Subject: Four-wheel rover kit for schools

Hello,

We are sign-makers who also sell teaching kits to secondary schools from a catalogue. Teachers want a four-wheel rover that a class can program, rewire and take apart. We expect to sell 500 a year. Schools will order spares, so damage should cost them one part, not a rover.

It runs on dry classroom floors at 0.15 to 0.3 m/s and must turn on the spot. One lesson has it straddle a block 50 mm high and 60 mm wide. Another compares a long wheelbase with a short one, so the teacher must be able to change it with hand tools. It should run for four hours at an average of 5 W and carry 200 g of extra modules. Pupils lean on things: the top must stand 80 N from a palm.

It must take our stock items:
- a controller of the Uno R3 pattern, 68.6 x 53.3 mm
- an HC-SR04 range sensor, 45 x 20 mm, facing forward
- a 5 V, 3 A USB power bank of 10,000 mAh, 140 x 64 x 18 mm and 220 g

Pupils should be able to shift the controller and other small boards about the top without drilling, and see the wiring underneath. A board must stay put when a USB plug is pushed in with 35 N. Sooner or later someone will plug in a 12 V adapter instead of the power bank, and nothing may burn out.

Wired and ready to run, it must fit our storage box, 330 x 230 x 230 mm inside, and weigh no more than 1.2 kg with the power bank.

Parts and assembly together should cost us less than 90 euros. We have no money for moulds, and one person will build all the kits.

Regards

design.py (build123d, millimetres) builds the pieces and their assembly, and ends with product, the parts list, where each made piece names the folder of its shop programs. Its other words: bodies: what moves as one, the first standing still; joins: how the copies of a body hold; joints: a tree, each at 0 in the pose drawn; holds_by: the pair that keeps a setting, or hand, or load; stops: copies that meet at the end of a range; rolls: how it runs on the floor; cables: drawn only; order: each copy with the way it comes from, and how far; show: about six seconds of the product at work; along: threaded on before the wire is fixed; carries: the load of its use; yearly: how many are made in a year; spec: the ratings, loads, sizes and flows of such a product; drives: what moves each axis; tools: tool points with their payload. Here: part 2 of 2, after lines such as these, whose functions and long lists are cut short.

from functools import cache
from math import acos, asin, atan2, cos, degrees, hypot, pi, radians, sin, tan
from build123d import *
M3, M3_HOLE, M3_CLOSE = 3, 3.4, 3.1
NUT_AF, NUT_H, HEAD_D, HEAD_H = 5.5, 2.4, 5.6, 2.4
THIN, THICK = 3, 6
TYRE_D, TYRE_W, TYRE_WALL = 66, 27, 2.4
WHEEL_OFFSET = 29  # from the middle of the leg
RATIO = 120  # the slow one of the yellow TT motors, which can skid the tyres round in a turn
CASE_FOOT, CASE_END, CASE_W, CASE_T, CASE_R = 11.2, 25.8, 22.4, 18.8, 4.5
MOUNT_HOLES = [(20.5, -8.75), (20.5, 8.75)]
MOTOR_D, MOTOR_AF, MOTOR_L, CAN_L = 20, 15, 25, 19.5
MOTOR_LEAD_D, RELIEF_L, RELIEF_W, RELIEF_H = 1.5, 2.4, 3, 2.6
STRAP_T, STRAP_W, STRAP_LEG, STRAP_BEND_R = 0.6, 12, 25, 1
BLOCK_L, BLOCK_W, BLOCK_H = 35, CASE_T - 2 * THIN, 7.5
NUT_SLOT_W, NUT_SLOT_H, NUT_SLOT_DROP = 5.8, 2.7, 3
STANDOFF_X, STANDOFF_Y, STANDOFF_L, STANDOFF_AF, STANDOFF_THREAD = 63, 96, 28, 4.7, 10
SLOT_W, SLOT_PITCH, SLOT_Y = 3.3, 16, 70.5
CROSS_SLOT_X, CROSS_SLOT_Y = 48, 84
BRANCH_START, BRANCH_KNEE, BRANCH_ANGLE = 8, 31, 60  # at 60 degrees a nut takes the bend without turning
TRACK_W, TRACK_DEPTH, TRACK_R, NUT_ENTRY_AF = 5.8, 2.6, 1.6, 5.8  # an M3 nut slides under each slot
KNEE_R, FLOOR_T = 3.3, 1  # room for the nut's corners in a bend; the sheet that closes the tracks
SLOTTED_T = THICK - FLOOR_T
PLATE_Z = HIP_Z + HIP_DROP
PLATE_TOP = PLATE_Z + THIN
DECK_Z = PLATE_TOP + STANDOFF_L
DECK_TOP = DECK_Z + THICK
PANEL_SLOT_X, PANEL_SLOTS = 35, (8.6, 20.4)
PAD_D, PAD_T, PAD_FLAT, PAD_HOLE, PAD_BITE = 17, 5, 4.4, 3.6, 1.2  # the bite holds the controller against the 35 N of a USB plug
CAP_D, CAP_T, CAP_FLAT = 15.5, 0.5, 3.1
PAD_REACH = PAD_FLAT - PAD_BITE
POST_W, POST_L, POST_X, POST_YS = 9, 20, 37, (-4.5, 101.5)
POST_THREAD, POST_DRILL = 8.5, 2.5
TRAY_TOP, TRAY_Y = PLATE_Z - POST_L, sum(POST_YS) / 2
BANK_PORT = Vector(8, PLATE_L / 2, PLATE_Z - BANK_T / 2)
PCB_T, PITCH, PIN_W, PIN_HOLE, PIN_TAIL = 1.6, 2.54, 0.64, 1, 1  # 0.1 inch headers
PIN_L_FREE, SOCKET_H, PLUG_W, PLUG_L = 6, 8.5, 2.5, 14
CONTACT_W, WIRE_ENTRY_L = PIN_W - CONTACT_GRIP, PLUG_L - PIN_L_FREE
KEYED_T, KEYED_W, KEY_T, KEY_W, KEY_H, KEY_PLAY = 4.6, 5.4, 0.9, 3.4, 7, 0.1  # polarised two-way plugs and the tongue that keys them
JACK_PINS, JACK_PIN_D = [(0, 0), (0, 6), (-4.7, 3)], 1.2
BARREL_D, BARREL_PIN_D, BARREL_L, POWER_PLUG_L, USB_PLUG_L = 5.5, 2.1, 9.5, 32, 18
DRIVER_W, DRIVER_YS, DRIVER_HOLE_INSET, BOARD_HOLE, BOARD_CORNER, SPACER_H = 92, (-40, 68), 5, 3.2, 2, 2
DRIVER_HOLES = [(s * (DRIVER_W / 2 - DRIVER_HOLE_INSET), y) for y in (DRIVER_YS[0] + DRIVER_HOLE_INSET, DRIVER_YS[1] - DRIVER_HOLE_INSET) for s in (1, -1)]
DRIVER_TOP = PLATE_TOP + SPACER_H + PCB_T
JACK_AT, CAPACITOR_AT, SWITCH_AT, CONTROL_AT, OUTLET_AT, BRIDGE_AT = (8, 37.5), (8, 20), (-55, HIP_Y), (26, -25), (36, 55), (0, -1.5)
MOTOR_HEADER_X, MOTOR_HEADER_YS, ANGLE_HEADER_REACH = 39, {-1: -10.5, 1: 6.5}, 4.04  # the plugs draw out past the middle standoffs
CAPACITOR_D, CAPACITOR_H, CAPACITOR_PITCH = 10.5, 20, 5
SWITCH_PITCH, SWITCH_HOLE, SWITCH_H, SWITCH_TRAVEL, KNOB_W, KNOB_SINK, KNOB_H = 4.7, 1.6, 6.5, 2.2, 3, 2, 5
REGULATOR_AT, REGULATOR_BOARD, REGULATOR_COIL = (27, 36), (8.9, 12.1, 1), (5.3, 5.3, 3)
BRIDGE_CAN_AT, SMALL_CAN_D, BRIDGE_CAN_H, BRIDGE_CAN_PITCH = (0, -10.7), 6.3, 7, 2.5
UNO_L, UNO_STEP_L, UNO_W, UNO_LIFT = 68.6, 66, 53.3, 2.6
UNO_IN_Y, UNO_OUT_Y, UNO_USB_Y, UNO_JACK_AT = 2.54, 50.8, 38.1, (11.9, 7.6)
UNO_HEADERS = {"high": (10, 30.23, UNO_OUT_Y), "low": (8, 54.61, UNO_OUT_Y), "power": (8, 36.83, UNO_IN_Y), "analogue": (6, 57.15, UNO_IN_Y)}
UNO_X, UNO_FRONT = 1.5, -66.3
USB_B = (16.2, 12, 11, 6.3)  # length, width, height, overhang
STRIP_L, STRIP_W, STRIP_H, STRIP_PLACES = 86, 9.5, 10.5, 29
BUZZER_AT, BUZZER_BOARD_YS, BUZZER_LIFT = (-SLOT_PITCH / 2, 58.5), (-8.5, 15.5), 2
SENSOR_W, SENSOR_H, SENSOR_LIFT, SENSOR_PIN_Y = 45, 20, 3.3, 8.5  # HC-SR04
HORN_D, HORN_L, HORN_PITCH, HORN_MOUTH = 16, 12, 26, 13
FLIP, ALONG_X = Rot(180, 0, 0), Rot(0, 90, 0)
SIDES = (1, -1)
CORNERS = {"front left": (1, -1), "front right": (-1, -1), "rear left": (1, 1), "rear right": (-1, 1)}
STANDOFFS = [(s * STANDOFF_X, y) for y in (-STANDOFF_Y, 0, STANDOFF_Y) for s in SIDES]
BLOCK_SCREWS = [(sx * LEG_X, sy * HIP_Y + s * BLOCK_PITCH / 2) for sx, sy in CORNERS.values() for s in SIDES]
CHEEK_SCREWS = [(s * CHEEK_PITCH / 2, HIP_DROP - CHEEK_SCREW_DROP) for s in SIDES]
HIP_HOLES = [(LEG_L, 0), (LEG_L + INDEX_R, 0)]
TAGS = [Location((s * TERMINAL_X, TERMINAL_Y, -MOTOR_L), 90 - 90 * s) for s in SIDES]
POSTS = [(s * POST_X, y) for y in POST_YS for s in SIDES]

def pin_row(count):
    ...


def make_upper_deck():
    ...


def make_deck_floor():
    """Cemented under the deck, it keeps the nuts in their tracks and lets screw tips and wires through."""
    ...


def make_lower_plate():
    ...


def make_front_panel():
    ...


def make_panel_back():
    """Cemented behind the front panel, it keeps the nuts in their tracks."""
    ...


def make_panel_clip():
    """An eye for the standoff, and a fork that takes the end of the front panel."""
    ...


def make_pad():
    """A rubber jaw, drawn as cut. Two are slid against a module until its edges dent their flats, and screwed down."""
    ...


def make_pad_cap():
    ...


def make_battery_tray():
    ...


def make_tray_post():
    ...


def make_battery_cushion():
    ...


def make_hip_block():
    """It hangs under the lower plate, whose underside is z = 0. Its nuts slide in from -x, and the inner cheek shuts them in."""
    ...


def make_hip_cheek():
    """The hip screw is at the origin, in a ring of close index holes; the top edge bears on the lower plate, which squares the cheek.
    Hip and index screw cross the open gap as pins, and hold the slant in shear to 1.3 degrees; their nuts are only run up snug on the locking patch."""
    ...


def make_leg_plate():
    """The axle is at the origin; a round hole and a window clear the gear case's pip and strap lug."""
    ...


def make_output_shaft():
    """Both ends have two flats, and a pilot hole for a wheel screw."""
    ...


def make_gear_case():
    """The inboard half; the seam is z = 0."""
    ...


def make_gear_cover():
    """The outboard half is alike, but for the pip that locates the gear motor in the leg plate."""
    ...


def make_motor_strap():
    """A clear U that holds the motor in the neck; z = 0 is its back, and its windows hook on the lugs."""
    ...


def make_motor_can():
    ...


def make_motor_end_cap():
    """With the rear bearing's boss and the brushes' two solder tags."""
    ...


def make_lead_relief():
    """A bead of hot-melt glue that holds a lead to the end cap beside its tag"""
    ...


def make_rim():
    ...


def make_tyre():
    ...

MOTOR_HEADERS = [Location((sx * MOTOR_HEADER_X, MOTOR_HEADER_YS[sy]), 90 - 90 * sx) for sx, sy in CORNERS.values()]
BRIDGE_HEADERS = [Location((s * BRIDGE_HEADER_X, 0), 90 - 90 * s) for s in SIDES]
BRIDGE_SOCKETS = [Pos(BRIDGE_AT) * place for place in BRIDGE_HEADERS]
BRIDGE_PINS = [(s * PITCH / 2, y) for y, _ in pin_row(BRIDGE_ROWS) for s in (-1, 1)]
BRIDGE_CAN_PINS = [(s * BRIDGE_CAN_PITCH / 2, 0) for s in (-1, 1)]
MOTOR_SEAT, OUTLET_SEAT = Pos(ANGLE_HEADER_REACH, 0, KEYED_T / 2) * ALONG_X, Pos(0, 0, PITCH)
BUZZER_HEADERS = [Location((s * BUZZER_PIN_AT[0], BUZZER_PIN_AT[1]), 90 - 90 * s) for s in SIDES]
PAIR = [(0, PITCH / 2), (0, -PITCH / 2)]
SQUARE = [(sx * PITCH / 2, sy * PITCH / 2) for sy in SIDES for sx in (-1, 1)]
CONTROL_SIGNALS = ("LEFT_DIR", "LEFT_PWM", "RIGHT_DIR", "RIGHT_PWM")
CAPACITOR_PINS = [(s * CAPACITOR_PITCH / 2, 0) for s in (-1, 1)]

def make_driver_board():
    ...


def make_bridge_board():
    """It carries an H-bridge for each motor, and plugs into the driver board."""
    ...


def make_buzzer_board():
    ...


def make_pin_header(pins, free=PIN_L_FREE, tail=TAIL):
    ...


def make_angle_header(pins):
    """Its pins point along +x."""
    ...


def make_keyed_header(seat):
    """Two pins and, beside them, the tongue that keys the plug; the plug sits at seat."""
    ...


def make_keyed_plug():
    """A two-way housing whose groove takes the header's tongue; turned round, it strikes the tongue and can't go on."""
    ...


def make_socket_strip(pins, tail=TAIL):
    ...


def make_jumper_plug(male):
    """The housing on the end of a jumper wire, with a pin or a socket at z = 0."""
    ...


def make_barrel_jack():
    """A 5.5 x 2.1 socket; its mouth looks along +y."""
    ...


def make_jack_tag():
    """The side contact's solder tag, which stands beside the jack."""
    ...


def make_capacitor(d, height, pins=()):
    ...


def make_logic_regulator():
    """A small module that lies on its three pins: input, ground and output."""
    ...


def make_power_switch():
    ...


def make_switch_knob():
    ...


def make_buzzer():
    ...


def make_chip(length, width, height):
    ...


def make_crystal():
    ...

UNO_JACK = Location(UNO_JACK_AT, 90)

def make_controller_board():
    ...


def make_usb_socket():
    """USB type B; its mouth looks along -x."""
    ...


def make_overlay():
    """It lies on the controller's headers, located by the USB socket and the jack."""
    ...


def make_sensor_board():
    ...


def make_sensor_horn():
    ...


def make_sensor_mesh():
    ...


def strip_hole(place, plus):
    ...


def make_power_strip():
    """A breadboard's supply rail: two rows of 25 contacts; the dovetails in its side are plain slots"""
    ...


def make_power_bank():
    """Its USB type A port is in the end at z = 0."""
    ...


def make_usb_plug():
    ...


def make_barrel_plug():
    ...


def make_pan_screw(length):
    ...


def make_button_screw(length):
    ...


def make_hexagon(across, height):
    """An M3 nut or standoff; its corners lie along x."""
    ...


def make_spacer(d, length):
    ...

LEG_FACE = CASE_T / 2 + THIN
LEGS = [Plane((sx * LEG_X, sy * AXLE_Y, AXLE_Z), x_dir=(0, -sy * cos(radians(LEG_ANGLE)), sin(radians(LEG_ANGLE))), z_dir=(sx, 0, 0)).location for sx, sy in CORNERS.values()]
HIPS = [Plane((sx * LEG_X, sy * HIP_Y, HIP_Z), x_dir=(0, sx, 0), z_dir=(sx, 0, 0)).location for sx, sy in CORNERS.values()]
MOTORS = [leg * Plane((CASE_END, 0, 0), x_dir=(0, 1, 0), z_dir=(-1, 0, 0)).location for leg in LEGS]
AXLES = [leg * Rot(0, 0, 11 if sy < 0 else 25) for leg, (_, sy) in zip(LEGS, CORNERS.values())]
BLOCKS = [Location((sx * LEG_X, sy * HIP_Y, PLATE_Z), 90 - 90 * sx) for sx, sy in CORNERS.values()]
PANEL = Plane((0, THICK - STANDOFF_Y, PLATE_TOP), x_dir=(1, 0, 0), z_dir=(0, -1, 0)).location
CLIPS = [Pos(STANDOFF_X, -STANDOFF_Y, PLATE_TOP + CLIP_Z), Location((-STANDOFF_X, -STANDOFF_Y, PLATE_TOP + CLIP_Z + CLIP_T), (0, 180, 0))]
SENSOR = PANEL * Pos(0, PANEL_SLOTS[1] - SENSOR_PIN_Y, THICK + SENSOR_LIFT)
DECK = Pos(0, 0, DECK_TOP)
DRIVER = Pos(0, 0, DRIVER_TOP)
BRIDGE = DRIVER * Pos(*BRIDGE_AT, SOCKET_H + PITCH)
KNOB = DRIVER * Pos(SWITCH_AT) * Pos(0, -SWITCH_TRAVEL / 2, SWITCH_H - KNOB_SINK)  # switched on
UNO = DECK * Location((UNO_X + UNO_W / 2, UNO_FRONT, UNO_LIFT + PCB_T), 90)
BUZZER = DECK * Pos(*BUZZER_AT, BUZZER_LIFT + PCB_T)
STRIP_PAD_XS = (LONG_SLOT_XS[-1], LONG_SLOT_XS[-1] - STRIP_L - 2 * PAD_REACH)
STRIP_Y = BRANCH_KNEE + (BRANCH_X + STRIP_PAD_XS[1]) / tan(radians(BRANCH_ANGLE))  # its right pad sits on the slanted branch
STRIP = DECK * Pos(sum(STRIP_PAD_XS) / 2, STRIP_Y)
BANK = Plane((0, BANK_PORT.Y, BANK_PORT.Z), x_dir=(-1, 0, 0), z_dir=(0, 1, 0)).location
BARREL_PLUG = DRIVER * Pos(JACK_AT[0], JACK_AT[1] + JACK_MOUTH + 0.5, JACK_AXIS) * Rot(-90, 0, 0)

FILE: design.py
# Each pad: its screw's place on the face, the way its flat looks, and the way its nut's track runs
PADS = [(DECK * Pos(SLOT_PITCH / 2, UNO_FRONT - PAD_REACH), 90, 90), (DECK * Pos(SLOT_PITCH / 2, UNO_FRONT + UNO_L + PAD_REACH), -90, 90),
        (DECK * Pos(STRIP_PAD_XS[0], STRIP_Y), 180, 90), (DECK * Pos(STRIP_PAD_XS[1], STRIP_Y), 0, 90 - BRANCH_ANGLE),
        *[(DECK * Pos(BUZZER_AT[0] + s * SLOT_PITCH, BUZZER_AT[1]), 90 + 90 * s, 90) for s in SIDES],
        *[(PANEL * Pos(s * (SENSOR_W / 2 + PAD_REACH), PANEL_SLOTS[0], THICK), 90 + 90 * s, 0) for s in SIDES]]
CAPS = [place * Location((0, 0, PAD_T), look) for place, look, _ in PADS]


def uno_pin(header, pin):
    count, x, y = UNO_HEADERS[header]
    return UNO * Pos(x + pin_row(count)[pin][0], y, SOCKET_H)


def strip_pin(place, plus):
    return STRIP * Pos(*strip_hole(place, plus), STRIP_H)


# Jumper ends by signal: the plug's place, and the copy that it is pushed into or onto
MALE_PLUGS = {
    "D12": (uno_pin("high", 5), "Controller header 10-1"), "D10": (uno_pin("high", 7), "Controller header 10-1"),
    "D9": (uno_pin("high", 8), "Controller header 10-1"), "D8": (uno_pin("high", 9), "Controller header 10-1"),
    "D7": (uno_pin("low", 0), "Controller header 8-1"), "5V": (uno_pin("power", 4), "Controller header 8-2"),
    "GND": (uno_pin("power", 6), "Controller header 8-2"), "A0": (uno_pin("analogue", 0), "Controller header 6-1"),
    "A1": (uno_pin("analogue", 1), "Controller header 6-1"),
    **{name: (strip_pin(place, name.endswith("+")), "Power strip-1") for name, place in
       {"buzzer -": 0, "sensor +": 18, "sensor -": 20, "controller +": 24, "controller -": 24, "feed -": 27, "feed +": 28}.items()}}
FEMALE_PLUGS = {
    **{name: (SENSOR * Pos(x, SENSOR_PIN_Y, -PITCH) * FLIP, "Sensor header-1") for name, (x, _) in zip(("Gnd", "Echo", "Trig", "Vcc"), pin_row(4))},
    **{name: (DRIVER * Pos(CONTROL_AT) * Pos(x, y, PITCH), "Control header-1") for name, (x, y) in zip(CONTROL_SIGNALS, SQUARE)},
    **{name: (BUZZER * header * Pos(ANGLE_HEADER_REACH, 0, PITCH / 2) * ALONG_X, f"Buzzer header-{n}") for n, (name, header) in enumerate(zip(("tone", "return"), BUZZER_HEADERS), 1)}}
KEYED_PLUGS = {
    **{corner: (DRIVER * header * MOTOR_SEAT, f"Motor header-{n}") for n, (corner, header) in enumerate(zip(CORNERS, MOTOR_HEADERS), 1)},
    "outlet": (DRIVER * Pos(OUTLET_AT) * OUTLET_SEAT, "Outlet header-1")}
CONTACTS = {**{signal: place for signal, (place, _) in {**MALE_PLUGS, **FEMALE_PLUGS}.items()},
            **{f"{name} {pole}": place * Pos(pin) for name, (place, _) in KEYED_PLUGS.items() for pole, pin in zip("-+", PAIR)}}

if __name__ == "__main__":
    make_pan_screw, make_hexagon = cache(make_pan_screw), cache(make_hexagon)
    nut, leg_plate, cheek, block, post, pad, cap = make_hexagon(NUT_AF, NUT_H), make_leg_plate(), make_hip_cheek(), make_hip_block(), make_tray_post(), make_pad(), make_pad_cap()
    case, cover, strap, shaft, rim, tyre = make_gear_case(), make_gear_cover(), make_motor_strap(), make_output_shaft(), make_rim(), make_tyre()
    can, end_cap, relief = make_motor_can(), make_motor_end_cap(), make_lead_relief()
    clip, spacer, post_screw, jack, crystal = make_panel_clip(), make_spacer(6, SPACER_H), make_button_screw(10), make_barrel_jack(), make_crystal()
    male, female, keyed = make_jumper_plug(True), make_jumper_plug(False), make_keyed_plug()
    motor_header, buzzer_header = make_keyed_header(MOTOR_SEAT), make_angle_header([(0, 0)])
    horn, mesh, sensor_chip, small_capacitor = make_sensor_horn(), make_sensor_mesh(), make_chip(8.7, 3.9, 1.5), make_capacitor(SMALL_CAN_D, 5.8)
    bridge_header, bridge_socket = make_pin_header(BRIDGE_PINS), make_socket_strip(BRIDGE_PINS)
    uno_header = {count: make_socket_strip(pin_row(count), PCB_T + UNO_LIFT - 0.4) for count in (6, 8, 10)}
    assembly = Compound(children=[
        Pos(0, 0, PLATE_Z) * make_lower_plate(),  # Lower plate-1
        Pos(0, 0, DECK_Z + FLOOR_T) * make_upper_deck(),  # Upper deck-1
        Pos(0, 0, DECK_Z) * make_deck_floor(),  # Deck floor-1
        *[Location((x, y, PLATE_TOP), 90) * make_hexagon(STANDOFF_AF, STANDOFF_L) for x, y in STANDOFFS],  # Standoff
        *[Pos(x, y, DECK_TOP) * make_pan_screw(12) for x, y in STANDOFFS],  # Deck screw
        *[Pos(x, y, PLATE_Z) * FLIP * make_pan_screw(10) for x, y in STANDOFFS],  # Standoff screw
        PANEL * Pos(0, 0, FLOOR_T) * make_front_panel(),  # Front panel-1
        PANEL * make_panel_back(),  # Panel back-1
        *[place * clip for place in CLIPS],  # Panel clip

        *[place * block for place in BLOCKS],  # Hip block
        *[Pos(x, y, PLATE_TOP) * make_pan_screw(10) for x, y in BLOCK_SCREWS],  # Block screw
        *[Pos(x, y, PLATE_Z - NUT_SLOT_DROP - NUT_H) * nut for x, y in BLOCK_SCREWS],  # Block nut
        *[hip * Pos(0, 0, z) * cheek for hip in HIPS for z in (BLOCK_W / 2, -CASE_T / 2)],  # Hip cheek
        *[hip * Pos(x, y, CASE_T / 2) * make_pan_screw(25) for hip in HIPS for x, y in CHEEK_SCREWS],  # Cheek screw
        *[hip * Pos(x, y, -CASE_T / 2 - NUT_H) * nut for hip in HIPS for x, y in CHEEK_SCREWS],  # Cheek nut
        *[leg * Pos(0, 0, z) * leg_plate for leg in LEGS for z in (CASE_T / 2, -LEG_FACE)],  # Leg plate
        *[leg * Pos(x, y, LEG_FACE) * make_pan_screw(30) for leg in LEGS for x, y in HIP_HOLES],  # Hip screw
        *[leg * Pos(x, y, -LEG_FACE - NUT_H) * nut for leg in LEGS for x, y in HIP_HOLES],  # Hip nut
        *[leg * Pos(x, y, LEG_FACE) * make_pan_screw(35) for leg in LEGS for x, y in MOUNT_HOLES],  # Motor screw
        *[leg * Pos(x, y, -LEG_FACE - NUT_H) * nut for leg in LEGS for x, y in MOUNT_HOLES],  # Motor nut

        *[leg * FLIP * case for leg in LEGS],  # Gear case
        *[leg * cover for leg in LEGS],  # Gear cover
        *[axle * shaft for axle in AXLES],  # Output shaft
        *[motor * can for motor in MOTORS],  # Motor can
        *[motor * end_cap for motor in MOTORS],  # Motor end cap
        *[motor * tag * relief for motor in MOTORS for tag in TAGS],  # Lead relief
        *[motor * Location((0, 0, -MOTOR_L - STRAP_T), 90) * strap for motor in MOTORS],  # Motor strap
        *[axle * Pos(0, 0, WHEEL_OFFSET) * rim for axle in AXLES],  # Rim
        *[axle * Pos(0, 0, WHEEL_OFFSET) * tyre for axle in AXLES],  # Tyre

        *[Pos(x, y, TRAY_TOP) * post for x, y in POSTS],  # Tray post
        *[Pos(x, y, PLATE_TOP) * post_screw for x, y in POSTS],  # Post screw
        Pos(0, TRAY_Y, TRAY_TOP - THIN) * make_battery_tray(),  # Battery tray-1
        *[Pos(x, y, TRAY_TOP - THIN) * FLIP * post_screw for x, y in POSTS],  # Tray screw
        Pos(0, TRAY_Y, TRAY_TOP) * make_battery_cushion(),  # Battery cushion-1
        BANK * make_power_bank(),  # Power bank-1
        BANK * Pos(-BANK_PORT.X, 0) * make_usb_plug(),  # USB plug-1
        BARREL_PLUG * make_barrel_plug(),  # Barrel plug-1

        DRIVER * Pos(0, 0, -PCB_T) * make_driver_board(),  # Driver board-1
        *[Pos(x, y, PLATE_TOP) * spacer for x, y in DRIVER_HOLES],  # Board spacer
        *[Pos(x, y, DRIVER_TOP) * make_pan_screw(10) for x, y in DRIVER_HOLES],  # Board screw
        *[Location((x, y, PLATE_Z - NUT_H), 90) * nut for x, y in DRIVER_HOLES],  # Board nut
        DRIVER * Pos(JACK_AT) * jack,  # Power jack-1
        DRIVER * Pos(SWITCH_AT) * make_power_switch(),  # Power switch-1
        KNOB * make_switch_knob(),  # Switch knob-1
        DRIVER * Pos(CAPACITOR_AT) * make_capacitor(CAPACITOR_D, CAPACITOR_H, CAPACITOR_PINS),  # Bulk capacitor-1
        DRIVER * Pos(REGULATOR_AT) * make_logic_regulator(),  # Logic regulator-1
        DRIVER * Pos(CONTROL_AT) * make_pin_header(SQUARE),  # Control header-1
        DRIVER * Pos(OUTLET_AT) * make_keyed_header(OUTLET_SEAT),  # Outlet header-1
        *[DRIVER * place * motor_header for place in MOTOR_HEADERS],  # Motor header
        *[DRIVER * place * bridge_socket for place in BRIDGE_SOCKETS],  # Bridge socket
        BRIDGE * make_bridge_board(),  # Bridge board-1
        *[BRIDGE * place * FLIP * bridge_header for place in BRIDGE_HEADERS],  # Bridge header
        BRIDGE * Pos(BRIDGE_CAN_AT) * FLIP * make_capacitor(SMALL_CAN_D, BRIDGE_CAN_H, BRIDGE_CAN_PINS),  # Bridge capacitor-1

        UNO * Pos(0, 0, -PCB_T) * make_controller_board(),  # Controller board-1
        UNO * Pos(UNO_HEADERS["high"][1:]) * uno_header[10],  # Controller header 10-1
        *[UNO * Pos(UNO_HEADERS[name][1:]) * uno_header[8] for name in ("low", "power")],  # Controller header 8
        UNO * Pos(UNO_HEADERS["analogue"][1:]) * uno_header[6],  # Controller header 6-1
        UNO * Pos(-USB_B[3], UNO_USB_Y) * make_usb_socket(),  # Controller USB socket-1
        UNO * UNO_JACK * jack,  # Controller jack-1
        UNO * UNO_JACK * Pos(JACK_PINS[2]) * Pos(-JACK_PIN_D / 2, 0) * make_jack_tag(),  # Controller jack tag-1
        UNO * Pos(46.5, 17.5) * make_chip(35.5, 10, 7),  # Controller chip-1
        UNO * Pos(20, 34.5) * make_chip(5, 5, 1),  # Controller USB chip-1
        UNO * Pos(7.5, 18) * make_chip(3.5, 6.5, 1.7),  # Controller regulator-1
        UNO * Pos(5.5, 49) * make_chip(6, 6, 3),  # Controller reset button-1
        UNO * Pos(19, 26) * crystal,  # Controller crystal-1
        *[UNO * Pos(x, 9) * small_capacitor for x in (18.5, 25.2)],  # Controller capacitor
        UNO * Pos(0, 0, SOCKET_H) * make_overlay(),  # Overlay-1
        STRIP * make_power_strip(),  # Power strip-1
        BUZZER * Pos(0, 0, -PCB_T) * make_buzzer_board(),  # Buzzer board-1
        BUZZER * make_buzzer(),  # Buzzer-1
        *[BUZZER * place * buzzer_header for place in BUZZER_HEADERS],  # Buzzer header

        SENSOR * make_sensor_board(),  # Sensor board-1
        *[SENSOR * Pos(s * HORN_PITCH / 2, 0, PCB_T) * horn for s in SIDES],  # Sensor horn
        *[SENSOR * Pos(s * HORN_PITCH / 2, 0, PCB_T + HORN_L - 1.5) * mesh for s in SIDES],  # Sensor mesh
        SENSOR * Pos(0, -7.7, PCB_T) * crystal,  # Sensor crystal-1
        *[SENSOR * Pos(x, -1) * FLIP * Rot(0, 0, 90) * sensor_chip for x in (-14, 0, 14)],  # Sensor chip
        SENSOR * Pos(0, SENSOR_PIN_Y) * FLIP * make_pin_header(pin_row(4)),  # Sensor header-1

        *[place * Rot(0, 0, look) * pad for place, look, _ in PADS],  # Pad
        *[place * cap for place in CAPS[:4]],  # White cap
        *[place * cap for place in CAPS[4:6]],  # Orange cap
        *[place * cap for place in CAPS[6:]],  # Green cap
        *[place * Pos(0, 0, CAP_T) * make_pan_screw(12) for place in CAPS],  # Pad screw
        *[place * Location((0, 0, TRACK_DEPTH - SLOTTED_T - NUT_H), run) * nut for place, _, run in PADS],  # Pad nut
        *[place * male for place, _ in MALE_PLUGS.values()],  # Jumper pin
        *[place * female for place, _ in FEMALE_PLUGS.values()],  # Jumper socket
        *[place * keyed for place, _ in KEYED_PLUGS.values()],  # Keyed plug
    ])


# ---------------------------------------------------------------- wiring

def point(place, *offset):
    return (place * Pos(*offset)).position


def way(place, *axis):
    return point(place, *axis) - place.position


def plug_end(signal):
    """A wire's crimp inside its plug, the plug's mouth, and the way out."""
    place = CONTACTS[signal]
    return [point(place, 0, 0, PLUG_L - WIRE_ENTRY_L), point(place, 0, 0, PLUG_L)], way(place, 0, 0, 1)


def wire(colour, start, via, end, d=1.4):
    (first, out), (last, back) = start, end
    bends = [first[-1], *map(Vector, via), last[-1]]
    free = [(b, ((c - b).normalized() + (b - a).normalized()).normalized()) for a, b, c in zip(bends, bends[1:], bends[2:])]
    stops = [*[(at, out) for at in first], *free, *[(at, -back) for at in last[::-1]]]
    return {"d": d, "finish": f"{colour} plastic", "through": [["frame", list(at), list(heading)] for at, heading in stops]}


def jumper(colour, start, via, end):
    return wire(colour, plug_end(start), via, plug_end(end))


def ribbon(k):
    """Wire k of the sensor's four, up through the front cross slot and over the controller."""
    dx = (k - 1.5) * 1.45
    return [(-9, dx - 75.5, 118.5), (-17.5 - dx, -80.5, 121.5), (-21 - dx, -CROSS_SLOT_Y, 129), (-24 - dx, -80, 137), (-30 - dx, -67, 149), (-31 - dx, -49, 167), (-25 - dx, -30, 178)]


def control(k):
    """Wire k of the four that run down through the front right bay to the driver board."""
    dz = (1.5 - k) * 1.45
    return [(-29, -30 + 2.5 * k, 165), (-41, -35 + k, 159 + dz), (-51, -48, 147 + dz), (-57, -59 - dz, 133), (-50, -60 - dz, 119), (-25, -58 - dz, 116), (8, -53 - dz, 120), (24 + dz, -41, 123)]


MOTOR_LEAD_WAYS = {
    (-1, "upper"): [(66, -17, 102.5), (75, -32, 100), (77, -48, 95), (75.5, -61, 88), (69.5, -70, 83.5), (59, -72, 80)],
    (-1, "lower"): [(64, -13, 106), (70, -25, 107.5), (74.5, -35, 100), (75, -39, 86), (74.5, -41, 72), (69.5, -46.5, 61.5), (59, -52, 58)],
    (1, "upper"): [(66, 13.5, 103), (74, 24, 100), (76, 36, 94.5), (73.5, 50, 92.5), (72.8, 61, 91), (68.5, 70, 85), (59, 72, 80)],
    (1, "lower"): [(66, 7, 103.5), (74.5, 14, 99), (76, 22, 87), (73, 33, 74), (66, 43, 62), (58.5, 51.5, 58)]}


def motor_leads():
    """Red goes to the same tag of every motor and the same way of every plug; the driver board reverses the right side."""
    for (corner, (sx, sy)), motor in zip(CORNERS.items(), MOTORS):
        for pole, colour, place in zip("+-", (RED, "black"), TAGS):
            tag = [point(motor * place, x, 0, -RELIEF_H / 2) for x in (0, RELIEF_L)], way(motor * place, 1, 0, 0)
            via = MOTOR_LEAD_WAYS[sy, "upper" if tag[1].Z > 0 else "lower"]
            yield wire(colour, plug_end(f"{corner} {pole}"), [(sx * x, y, z) for x, y, z in via], tag, MOTOR_LEAD_D)


# ---------------------------------------------------------------- product

RED, ORANGE, YELLOW, BLUE, BROWN = "#c81e28", "#f06a10", "#f2c200", "#12508c", "#5a3426"
MOTOR = f"TT gear motor {RATIO}:1 with greased gearbox and double shaft, 3-12 V DC, 0.7 A stalled at 5 V"
WHEEL = f"TT wheel {TYRE_D} x {TYRE_W} with rubber tyre"
CONTROLLER = "Uno R3 controller board 5 V"
SWITCH = "slide switch SS-12D06 with 5 mm knob, 3 A"
RANGER = "HC-SR04 ultrasonic range sensor 5 V 15 mA"
# The motor at 5 V: unloaded speed and current, torque for each further ampere, and what the greased gears pass on
MOTOR_RPM, FREE_AMPS, NM_PER_AMP, GEAR_EFFICIENCY = 8000, 0.08, 0.0032, 0.75
RATED_AMPS, LIMIT_AMPS = 0.34, 0.55
PAYLOAD_KG = 0.2


def made(folder, material, finish, **more):
    return {"folder": folder, "material": material, "finish": finish, **more}


def bought(name, material, finish, grams, **more):
    return {"bought": name, "material": material, "finish": finish, "grams": grams, **more}


def wheel_torque(amps):
    return round((amps - FREE_AMPS) * NM_PER_AMP * RATIO * GEAR_EFFICIENCY, 3)


def m3_threads(length, depth):
    return [{"male": False, "d": M3, "pitch": 0.5, "from": [0, 0, a], "to": [0, 0, b]} for a, b in ((0, depth), (length, length - depth))]


def copies(name, count, group=0):
    return [f"{name}-{group * count + k + 1}" for k in range(count)]


def put(names, side=None, travel=30, **more):
    return {"put": [names] if isinstance(names, str) else names, **({"from": list(side), "travel": travel} if side else {}), **more}


TOP, BELOW, FRONT, REAR = (0, 0, 1), (0, 0, -1), (0, -1, 0), (0, 1, 0)
SWITCH_PARTS = ["Power switch-1", "Switch knob-1"]
DRIVER_PARTS = ["Power jack-1", "Bulk capacitor-1", "Logic regulator-1", "Control header-1", "Outlet header-1", *copies("Motor header", 4), *copies("Bridge socket", 2)]
BRIDGE_PARTS = ["Bridge capacitor-1", *copies("Bridge header", 2)]
BUZZER_PARTS = ["Buzzer-1", *copies("Buzzer header", 2)]
CONTROLLER_PARTS = [*[f"Controller {name}-1" for name in ("board", "header 10", "header 6", "USB socket", "jack", "jack tag", "chip", "USB chip", "regulator", "reset button", "crystal")],
                    *copies("Controller header 8", 2), *copies("Controller capacitor", 2)]
SENSOR_PARTS = ["Sensor board-1", "Sensor crystal-1", "Sensor header-1", *copies("Sensor horn", 2), *copies("Sensor mesh", 2), *copies("Sensor chip", 3)]
PLUGGED = {signal: (f"{piece}-{n}", place, seat) for piece, plugs in (("Jumper pin", MALE_PLUGS), ("Jumper socket", FEMALE_PLUGS), ("Keyed plug", KEYED_PLUGS))
           for n, (signal, (place, seat)) in enumerate(plugs.items(), 1)}


def plug_in(*seats):
    return [put(copy, way(place, 0, 0, 1), KEY_H + 1) for copy, place, seat in PLUGGED.values() if seat.startswith(seats)]


def module_steps(k, module, caps, side):
    """A module's two pads are pushed against its edges and screwed to the nuts in the tracks."""
    pads = [put(f"Pad-{n + 1}", way(PADS[n][0] * Rot(0, 0, PADS[n][1]), -1, 0, 0), 3) for n in (2 * k, 2 * k + 1)]
    return [put(module, side), *pads, put(caps, side, 15), put(copies("Pad screw", 2, k), side, 20)]


def leg_steps(k):
    """The four long screws stand in the outer plate and guide each layer onto it, so no fork is slid over the cheeks."""
    n, out = k + 1, way(LEGS[k], 0, 0, 1)
    cheeks, plates = copies("Hip cheek", 2, k), copies("Leg plate", 2, k)
    motor = [f"{name}-{n}" for name in ("Gear case", "Gear cover", "Output shaft", "Motor can", "Motor end cap", "Motor strap")]
    return [{"group": f"motor {n}", "steps": [put(motor), put(copies("Lead relief", 2, k), in_place="poured")]},
            {"group": f"hip {n}", "steps": [put(f"Hip block-{n}"), put(copies("Block nut", 2, k), -out, 15), put(cheeks[0], out, 10), put(copies("Cheek screw", 2, k), out)]},
            {"group": f"leg {n}", "steps": [put(plates[0]), put(copies("Motor screw", 2, k) + copies("Hip screw", 2, k), out, 40),
                                            *[put(layer, -out, 45) for layer in (f"@hip {n}", f"@motor {n}", cheeks[1], plates[1])],
                                            put([nut for name in ("Cheek", "Hip", "Motor") for nut in copies(f"{name} nut", 2, k)], -out, 15)]},
            put(f"@leg {n}", BELOW), put(copies("Block screw", 2, k), TOP, 15)]


product = {
    "name": "Four-wheel acrylic rover kit",
    "yearly": 500,
    "pieces": {
        "Lower plate": made("lower_plate", "acrylic", "white plastic"),
        "Upper deck": made("upper_deck", "acrylic", "clear"),
        "Front panel": made("front_panel", "acrylic", "clear"),
        "Panel clip": made("panel_clip", "acrylic", "clear"),
        "Deck floor": made("deck_floor", "acrylic", "clear"),
        "Panel back": made("panel_back", "acrylic", "clear"),
        "Hip block": made("hip_block", "PETG", f"{ORANGE} plastic"),
        # Cheeks and leg plates are cut from white-faced birch three-ply, whose edges stay bare
        "Hip cheek": made("hip_cheek", "plywood", "white plastic"),
        "Leg plate": made("leg_plate", "plywood", "white plastic"),
        "Tray post": made("tray_post", "acetal (POM)", "black plastic", threads=m3_threads(POST_L, POST_THREAD)),
        "Battery tray": made("battery_tray", "acrylic", "white plastic"),
        "Battery cushion": made("battery_cushion", "foam", "grey foam"),
        "Overlay": made("overlay", "acrylic", f"{ORANGE} plastic"),
        "Pad": made("pad", "rubber EPDM", "#3a2c2c rubber"),
        "White cap": made("pad_cap", "PET", "white plastic"),
        "Orange cap": made("pad_cap", "PET", f"{ORANGE} plastic"),
        "Green cap": made("pad_cap", "PET", "#0c6b48 plastic"),
        # The boards' colours are their solder masks
        "Driver board": made("driver_board", "FR4", f"{ORANGE} plastic"),
        "Bridge board": made("bridge_board", "FR4", "#7a1f2b plastic"),
        "Buzzer board": made("buzzer_board", "FR4", "black plastic"),
        # Block, cheek, hip, motor, standoff, post, tray and board screws are bought with a nylon locking patch
        **{name: {"bought": f"ISO7045 M3x{length}"} for length, names in ((10, ("Standoff screw", "Block screw", "Board screw")), (12, ("Deck screw", "Pad screw")),
                                                                        (25, ("Cheek screw",)), (30, ("Hip screw",)), (35, ("Motor screw",))) for name in names},
        **{name: {"bought": "ISO7380 M3x10", "finish": "zinc steel"} for name in ("Post screw", "Tray screw")},
        **{f"{name} nut": {"bought": "ISO4032 M3"} for name in ("Block", "Cheek", "Hip", "Motor", "Board", "Pad")},
        "Standoff": bought(f"brass hexagon standoff M3 x {STANDOFF_L}, tapped both ends", "brass C360", "brass", 3, threads=m3_threads(STANDOFF_L, STANDOFF_THREAD)),
        "Board spacer": bought(f"nylon spacer 3.2 x 6 x {SPACER_H}", "PA6", "white plastic", 0.05),
        # Each part of a bought unit, plug or header is drawn in its main material, without its gears, rotor or contacts
        "Gear case": bought(MOTOR, "ABS", f"{YELLOW} plastic", 6),
        "Gear cover": bought(MOTOR, "ABS", f"{YELLOW} plastic", 6),
        "Output shaft": bought(MOTOR, "acetal (POM)", "white plastic", 1.4),
        "Motor can": bought(MOTOR, "steel DC01", "zinc steel", 15),
        "Motor end cap": bought(MOTOR, "PA6", "black plastic", 0.8),
        "Motor strap": bought(MOTOR, "PET", "clear", 0.5),
        "Rim": bought(WHEEL, "PA6-GF30", f"{YELLOW} plastic", 14),
        "Tyre": bought(WHEEL, "rubber NR", "black rubber", 20),
        "Lead relief": bought("hot-melt glue, an EVA resin", "resin", "clear", 0.02),
        "Power bank": bought("USB power bank 5 V 3 A, 10000 mAh, with protection circuit and thermistor", "ABS", "black plastic", 220),
        "USB plug": bought("USB type A plug of the power lead, 3 A", "PVC", "white plastic", 4),
        "Barrel plug": bought("5.5 x 2.1 barrel plug of the power lead, 3 A", "PVC", "black plastic", 4),
        "Power jack": bought("5.5 x 2.1 barrel jack PJ-102AH 5 A", "PBT-GF30", "black plastic", 1.5),
        "Power switch": bought(SWITCH, "PA6", "black plastic", 1.4),
        "Switch knob": bought(SWITCH, "PA6", "black plastic", 0.1),
        "Bulk capacitor": bought("electrolytic capacitor 1000 uF 25 V, 10 x 20", "aluminium 1050-H14", "#232a96 plastic", 2.5),
        "Logic regulator": bought("buck-boost regulator module 5 V 1 A, 2.8 to 22 V in, with load disconnect", "FR4", "black plastic", 0.7),
        "Control header": bought("pin header 2 x 2, 2.54 mm", "PBT-GF30", "black plastic", 0.2),
        "Bridge capacitor": bought("electrolytic capacitor 100 uF 25 V, 6.3 x 7", "aluminium 1050-H14", "aluminium", 0.4),
        "Outlet header": bought("polarised friction-lock header 1 x 2, 2.54 mm, 3 A", "PA6", f"{RED} plastic", 0.2),
        "Motor header": bought("angled polarised friction-lock header 1 x 2, 2.54 mm, 3 A", "PA6", "black plastic", 0.2),
        "Keyed plug": bought("polarised crimp housing 1 x 2, 2.54 mm, 3 A", "PA6", "black plastic", 0.35),
        "Buzzer header": bought("angled pin header 1 x 1, 2.54 mm", "PBT-GF30", "black plastic", 0.05),
        "Bridge socket": bought("socket strip 2 x 5, 2.54 mm, 3 A", "PBT-GF30", "black plastic", 0.75),
        "Bridge header": bought("pin header 2 x 5, 2.54 mm, 3 A", "PBT-GF30", "black plastic", 0.5),
        "Buzzer": bought("magnetic buzzer 12 x 9.5, 5 V, passive", "PBT-GF30", "black plastic", 1.5),
        "Power strip": bought("breadboard power rail, 2 x 25 contacts, 1 A", "ABS", "white plastic", 9),
        "Jumper pin": bought("jumper wire end, 2.54 mm pin", "PA6", "black plastic", 0.15),
        "Jumper socket": bought("jumper wire end, 2.54 mm socket", "PA6", "black plastic", 0.15),
        "Controller board": bought(CONTROLLER, "FR4", f"{BLUE} paint", 11),
        **{f"Controller {name}": bought(CONTROLLER, "PBT-GF30", "black plastic", grams) for name, grams in
           {"header 10": 0.8, "header 8": 0.6, "header 6": 0.5, "jack": 1.5, "chip": 4, "USB chip": 0.1, "regulator": 0.1}.items()},
        **{f"Controller {name}": bought(CONTROLLER, "steel DC01", "nickel", grams) for name, grams in {"USB socket": 3, "jack tag": 0.03, "reset button": 0.3, "crystal": 0.5, "capacitor": 0.4}.items()},
        "Sensor board": bought(RANGER, "FR4", f"{BLUE} paint", 2.7),
        "Sensor horn": bought(RANGER, "aluminium 1050-H14", "aluminium", 2.2),
        "Sensor crystal": bought(RANGER, "steel DC01", "nickel", 0.5),
        **{f"Sensor {name}": bought(RANGER, "PBT-GF30", "black plastic", grams) for name, grams in {"mesh": 0.05, "chip": 0.15, "header": 0.25}.items()},
    },
    # Each leg is pinned by its index screw at one of its cheeks' holes, and counts as part of the frame
    "bodies": {"frame": ["Lower plate-1"], "switch knob": ["Switch knob-1"],
               **{f"{corner} wheel": [f"Output shaft-{n}", f"Rim-{n}", f"Tyre-{n}"] for n, corner in enumerate(CORNERS, 1)}},

    "joins": [
        *[[f"Rim-{n}", f"Output shaft-{n}", "press"] for n in range(1, 5)],
        ["Deck floor-1", "Upper deck-1", "glue"], ["Panel back-1", "Front panel-1", "glue"],  # solvent cement, on annealed sheets
        *[[bead, f"Motor end cap-{k + 1}", "glue"] for k in range(4) for bead in copies("Lead relief", 2, k)],
        *[[part, "Driver board-1", "solder"] for part in (*DRIVER_PARTS, "Power switch-1")],
        *[[part, "Buzzer board-1", "solder"] for part in BUZZER_PARTS],
        *[[part, "Bridge board-1", "solder"] for part in BRIDGE_PARTS],
        *[[part, CONTROLLER_PARTS[0], "solder"] for part in CONTROLLER_PARTS[1:]],
        *[[f"Bridge header-{n}", f"Bridge socket-{n}", "press"] for n in (1, 2)],
        *[[copy, seat, "press"] for copy, _, seat in PLUGGED.values()],
        ["USB plug-1", "Power bank-1", "press"], ["Barrel plug-1", "Power jack-1", "press"],
        # A module is gripped between two rubber pads, each screwed to its slot; there is no collar
        *[[pad, module, "clamp"] for k, module in enumerate(("Controller board-1", "Power strip-1", "Buzzer board-1", "Sensor board-1")) for pad in copies("Pad", 2, k)],
        *[["Overlay-1", header, "rests"] for header in CONTROLLER_PARTS if "header" in header],
        *[["Battery cushion-1", face, "glue"] for face in ("Battery tray-1", "Power bank-1")],
    ],
    "joints": [*[{"name": f"{corner} wheel", "type": "hinge", "on": "frame", "moves": f"{corner} wheel", "at": list(leg.position), "axis": [1, 0, 0]} for corner, leg in zip(CORNERS, LEGS)],
               {"name": "power", "type": "slide", "on": "frame", "moves": "switch knob", "at": list(KNOB.position), "axis": list(REAR), "range": [0, SWITCH_TRAVEL], "holds_by": SWITCH_PARTS}],
    "stops": [{"joint": "power", "at": at, "between": SWITCH_PARTS[::-1]} for at in (0, SWITCH_TRAVEL)],
    "drives": [{"joint": f"{corner} wheel", "by": [f"Gear case-{n}", f"Output shaft-{n}"], "rated": wheel_torque(RATED_AMPS), "peak": wheel_torque(LIMIT_AMPS), "speed": round(MOTOR_RPM / RATIO * 6)}
               for n, corner in enumerate(CORNERS, 1)],
    "rolls": {"along": list(FRONT), "wheels": [[f"{corner} wheel", f"Tyre-{n}"] for n, corner in enumerate(CORNERS, 1)]},
    "tools": [{"on": "Upper deck-1", "at": [0, 0, DECK_TOP], "payload_kg": PAYLOAD_KG}],
    # Motor rail: 5 V, 3 A from the power bank, by the white lead to the driver board's jack, through fuse F1 (3 A) and the power switch, which cuts motors and logic.
    # All that hangs on it bears a 12 V adapter plugged in by mistake; suppressor D3 takes what the motors generate when the rover is pushed, and D2 a reversed plug.
    # Motors: each has its own bridge of a DRV8847 (1 A, 18 V, one chip a side), by a red and a black lead and a keyed plug. No brakes or encoders.
    # Each bridge limits its motor to 0.55 A, stalled or reversing, so the bank gives 2.3 A at most, the logic included.
    # Control: D10 (left) and D9 (right) set the speed, D8 and D7 the direction, by the yellow, orange, red and brown jumpers.
    # A decoder makes both sides chop between drive and brake in both directions, and brakes them while the controller is silent.
    # Logic rail: 5 V, 0.5 A, through fuse F2 and the buck-boost regulator, which holds it while the motor rail sags or rises, and keeps a computer's USB from feeding the motors;
    # from the keyed outlet by the red and brown leads to the power strip; from there white and black to the controller (50 mA).
    # Range sensor (15 mA): green and grey from the strip, blue from A1 to Trig, purple from Echo to A0. Buzzer: white from D12, black to the strip.
    "cables": [
        wire("white", ([point(BARREL_PLUG, 0, 0, POWER_PLUG_L)], Vector(REAR)),
             [(10, 97, 107), (16, 110, 98), (20, 121, 79), (20, 133, 63.5), (18, 147, 57.5), (15, 158, 64), (12, 161.5, 76), (9, 153, 86), (8, 139, 87.5)],
             ([BANK_PORT + Vector(REAR) * USB_PLUG_L], Vector(REAR)), 3.8),
        *motor_leads(),
        jumper("grey", "Gnd", [*ribbon(0), (-10, -14, 173), (2, 6, 169), (8, 26, 163)], "sensor -"),
        jumper("#8a3a8c", "Echo", [*ribbon(1), (-11, -13, 176), (5, -7, 173), (20, -12, 167)], "A0"),
        jumper("#1e55c8", "Trig", [*ribbon(2), (-12, -11.5, 176), (5, -5, 173), (20, -9, 167)], "A1"),
        jumper("#0f9a82", "Vcc", [*ribbon(3), (-14, -9.5, 175.5), (-4, 8, 169), (2, 24, 164.5)], "sensor +"),
        jumper("#d6d23c", "D10", [*control(0), (28.7, -29, 124.8)], "LEFT_PWM"),
        jumper(ORANGE, "D9", [*control(1), (27, -32.5, 124)], "RIGHT_PWM"),
        jumper(RED, "D8", [*control(2), (24.5, -29.5, 125)], "LEFT_DIR"),
        jumper(BROWN, "D7", [*control(3), (23.5, -32, 124)], "RIGHT_DIR"),
        jumper("white", "D12", [(-18, -36, 168), (-3, -30, 180), (14, -5, 185), (30, 22, 178), (42, 48, 165), (38, 66, 148), (28, 71, 139)], "tone"),
        jumper("white", "5V", [(23, -22, 169), (18, 0, 176), (17, 21, 171)], "controller +"),
        jumper("black", "GND", [(24, -18, 167), (20, 2, 173.5), (20, 24, 170)], "controller -"),
        jumper("black", "buzzer -", [(-48, 32, 166), (-55, 37, 172), (-55, 50, 158), (-50, 64, 144), (-42, 70.5, 138)], "return"),
        jumper(RED, "outlet +", [(38, 59, 124), (33, 78, 122), (31, CROSS_SLOT_Y, 129), (30, 78, 140), (30, 57, 156), (29, 41, 163)], "feed +"),
        jumper(BROWN, "outlet -", [(34.5, 62, 124.5), (30.5, 78, 122), (29, CROSS_SLOT_Y, 129), (28, 78, 139.5), (27, 57, 154), (26.5, 40.5, 163)], "feed -"),
    ],
    "order": [
        put("Lower plate-1"),
        put(copies("Tray post", 4), BELOW), put(copies("Post screw", 4), TOP, 15),
        {"group": "bridge", "steps": [put("Bridge board-1"), put(BRIDGE_PARTS, BELOW, 10)]},
        {"group": "driver", "steps": [put("Driver board-1"), put(DRIVER_PARTS, TOP, 10), put(SWITCH_PARTS, TOP, 10), put("@bridge", TOP, 10)]},
        put(copies("Board spacer", 4), TOP), put("@driver", TOP), put(copies("Board screw", 4), TOP, 15), put(copies("Board nut", 4), BELOW, 10),
        *plug_in("Control header", "Outlet header"),
        put(copies("Standoff", 6), TOP), put(copies("Standoff screw", 6), BELOW, 15),
        {"group": "tray", "steps": [put("Battery tray-1"), put("Battery cushion-1", TOP, 10), put("Power bank-1", TOP)]},
        put("@tray", BELOW), put(copies("Tray screw", 4), BELOW, 15),
        *[step for k in range(4) for step in leg_steps(k)],
        *plug_in("Motor header"),
        {"group": "front", "steps": [put("Front panel-1"), put(copies("Pad nut", 2, 3), REAR, 10), put("Panel back-1", REAR, 10),
                                     *module_steps(3, SENSOR_PARTS, copies("Green cap", 2), FRONT), *plug_in("Sensor header"),
                                     put("Panel clip-1", (1, 0, 0), 10), put("Panel clip-2", (-1, 0, 0), 10)]},
        put("@front", TOP),
        {"group": "buzzer", "steps": [put("Buzzer board-1"), put(BUZZER_PARTS, TOP, 10), *plug_in("Buzzer header")]},
        {"group": "deck", "steps": [
            put("Upper deck-1"), put(copies("Pad nut", 6), BELOW, 10), put("Deck floor-1", BELOW, 10),
            *module_steps(0, CONTROLLER_PARTS, copies("White cap", 2), TOP),
            *module_steps(1, "Power strip-1", copies("White cap", 2, 1), TOP),
            *module_steps(2, "@buzzer", copies("Orange cap", 2), TOP)]},
        put("@deck", TOP), put(copies("Deck screw", 6), TOP, 15), put("Overlay-1", TOP, 10), *plug_in("Controller header", "Power strip"),
        *[put([f"Rim-{n}", f"Tyre-{n}"], way(leg, 0, 0, 1), 20) for n, leg in enumerate(LEGS, 1)],
        put("USB plug-1", REAR, 15), put("Barrel plug-1", REAR, 15),
    ],
    "show": [{"move": {"roll": 300}, "seconds": 2.5}, {"move": {"roll": 300}, "seconds": 0.5}, {"move": {"roll": -60}, "seconds": 2.5}, {"move": {"roll": 0}, "seconds": 0.8}],
    "carries": [{"on": ["Upper deck-1"], "newtons": round(PAYLOAD_KG * 9.81)}],
    "spec": {"size": [200, 270, None], "grams": 1050,
             "volts": 5, "watts": 5, "run_hours": 4,
             "loads": [{"on": "Upper deck-1", "newtons": 80, "way": list(BELOW)}]},  # a hand leaning on it: four wheels rated at 2 kg
}
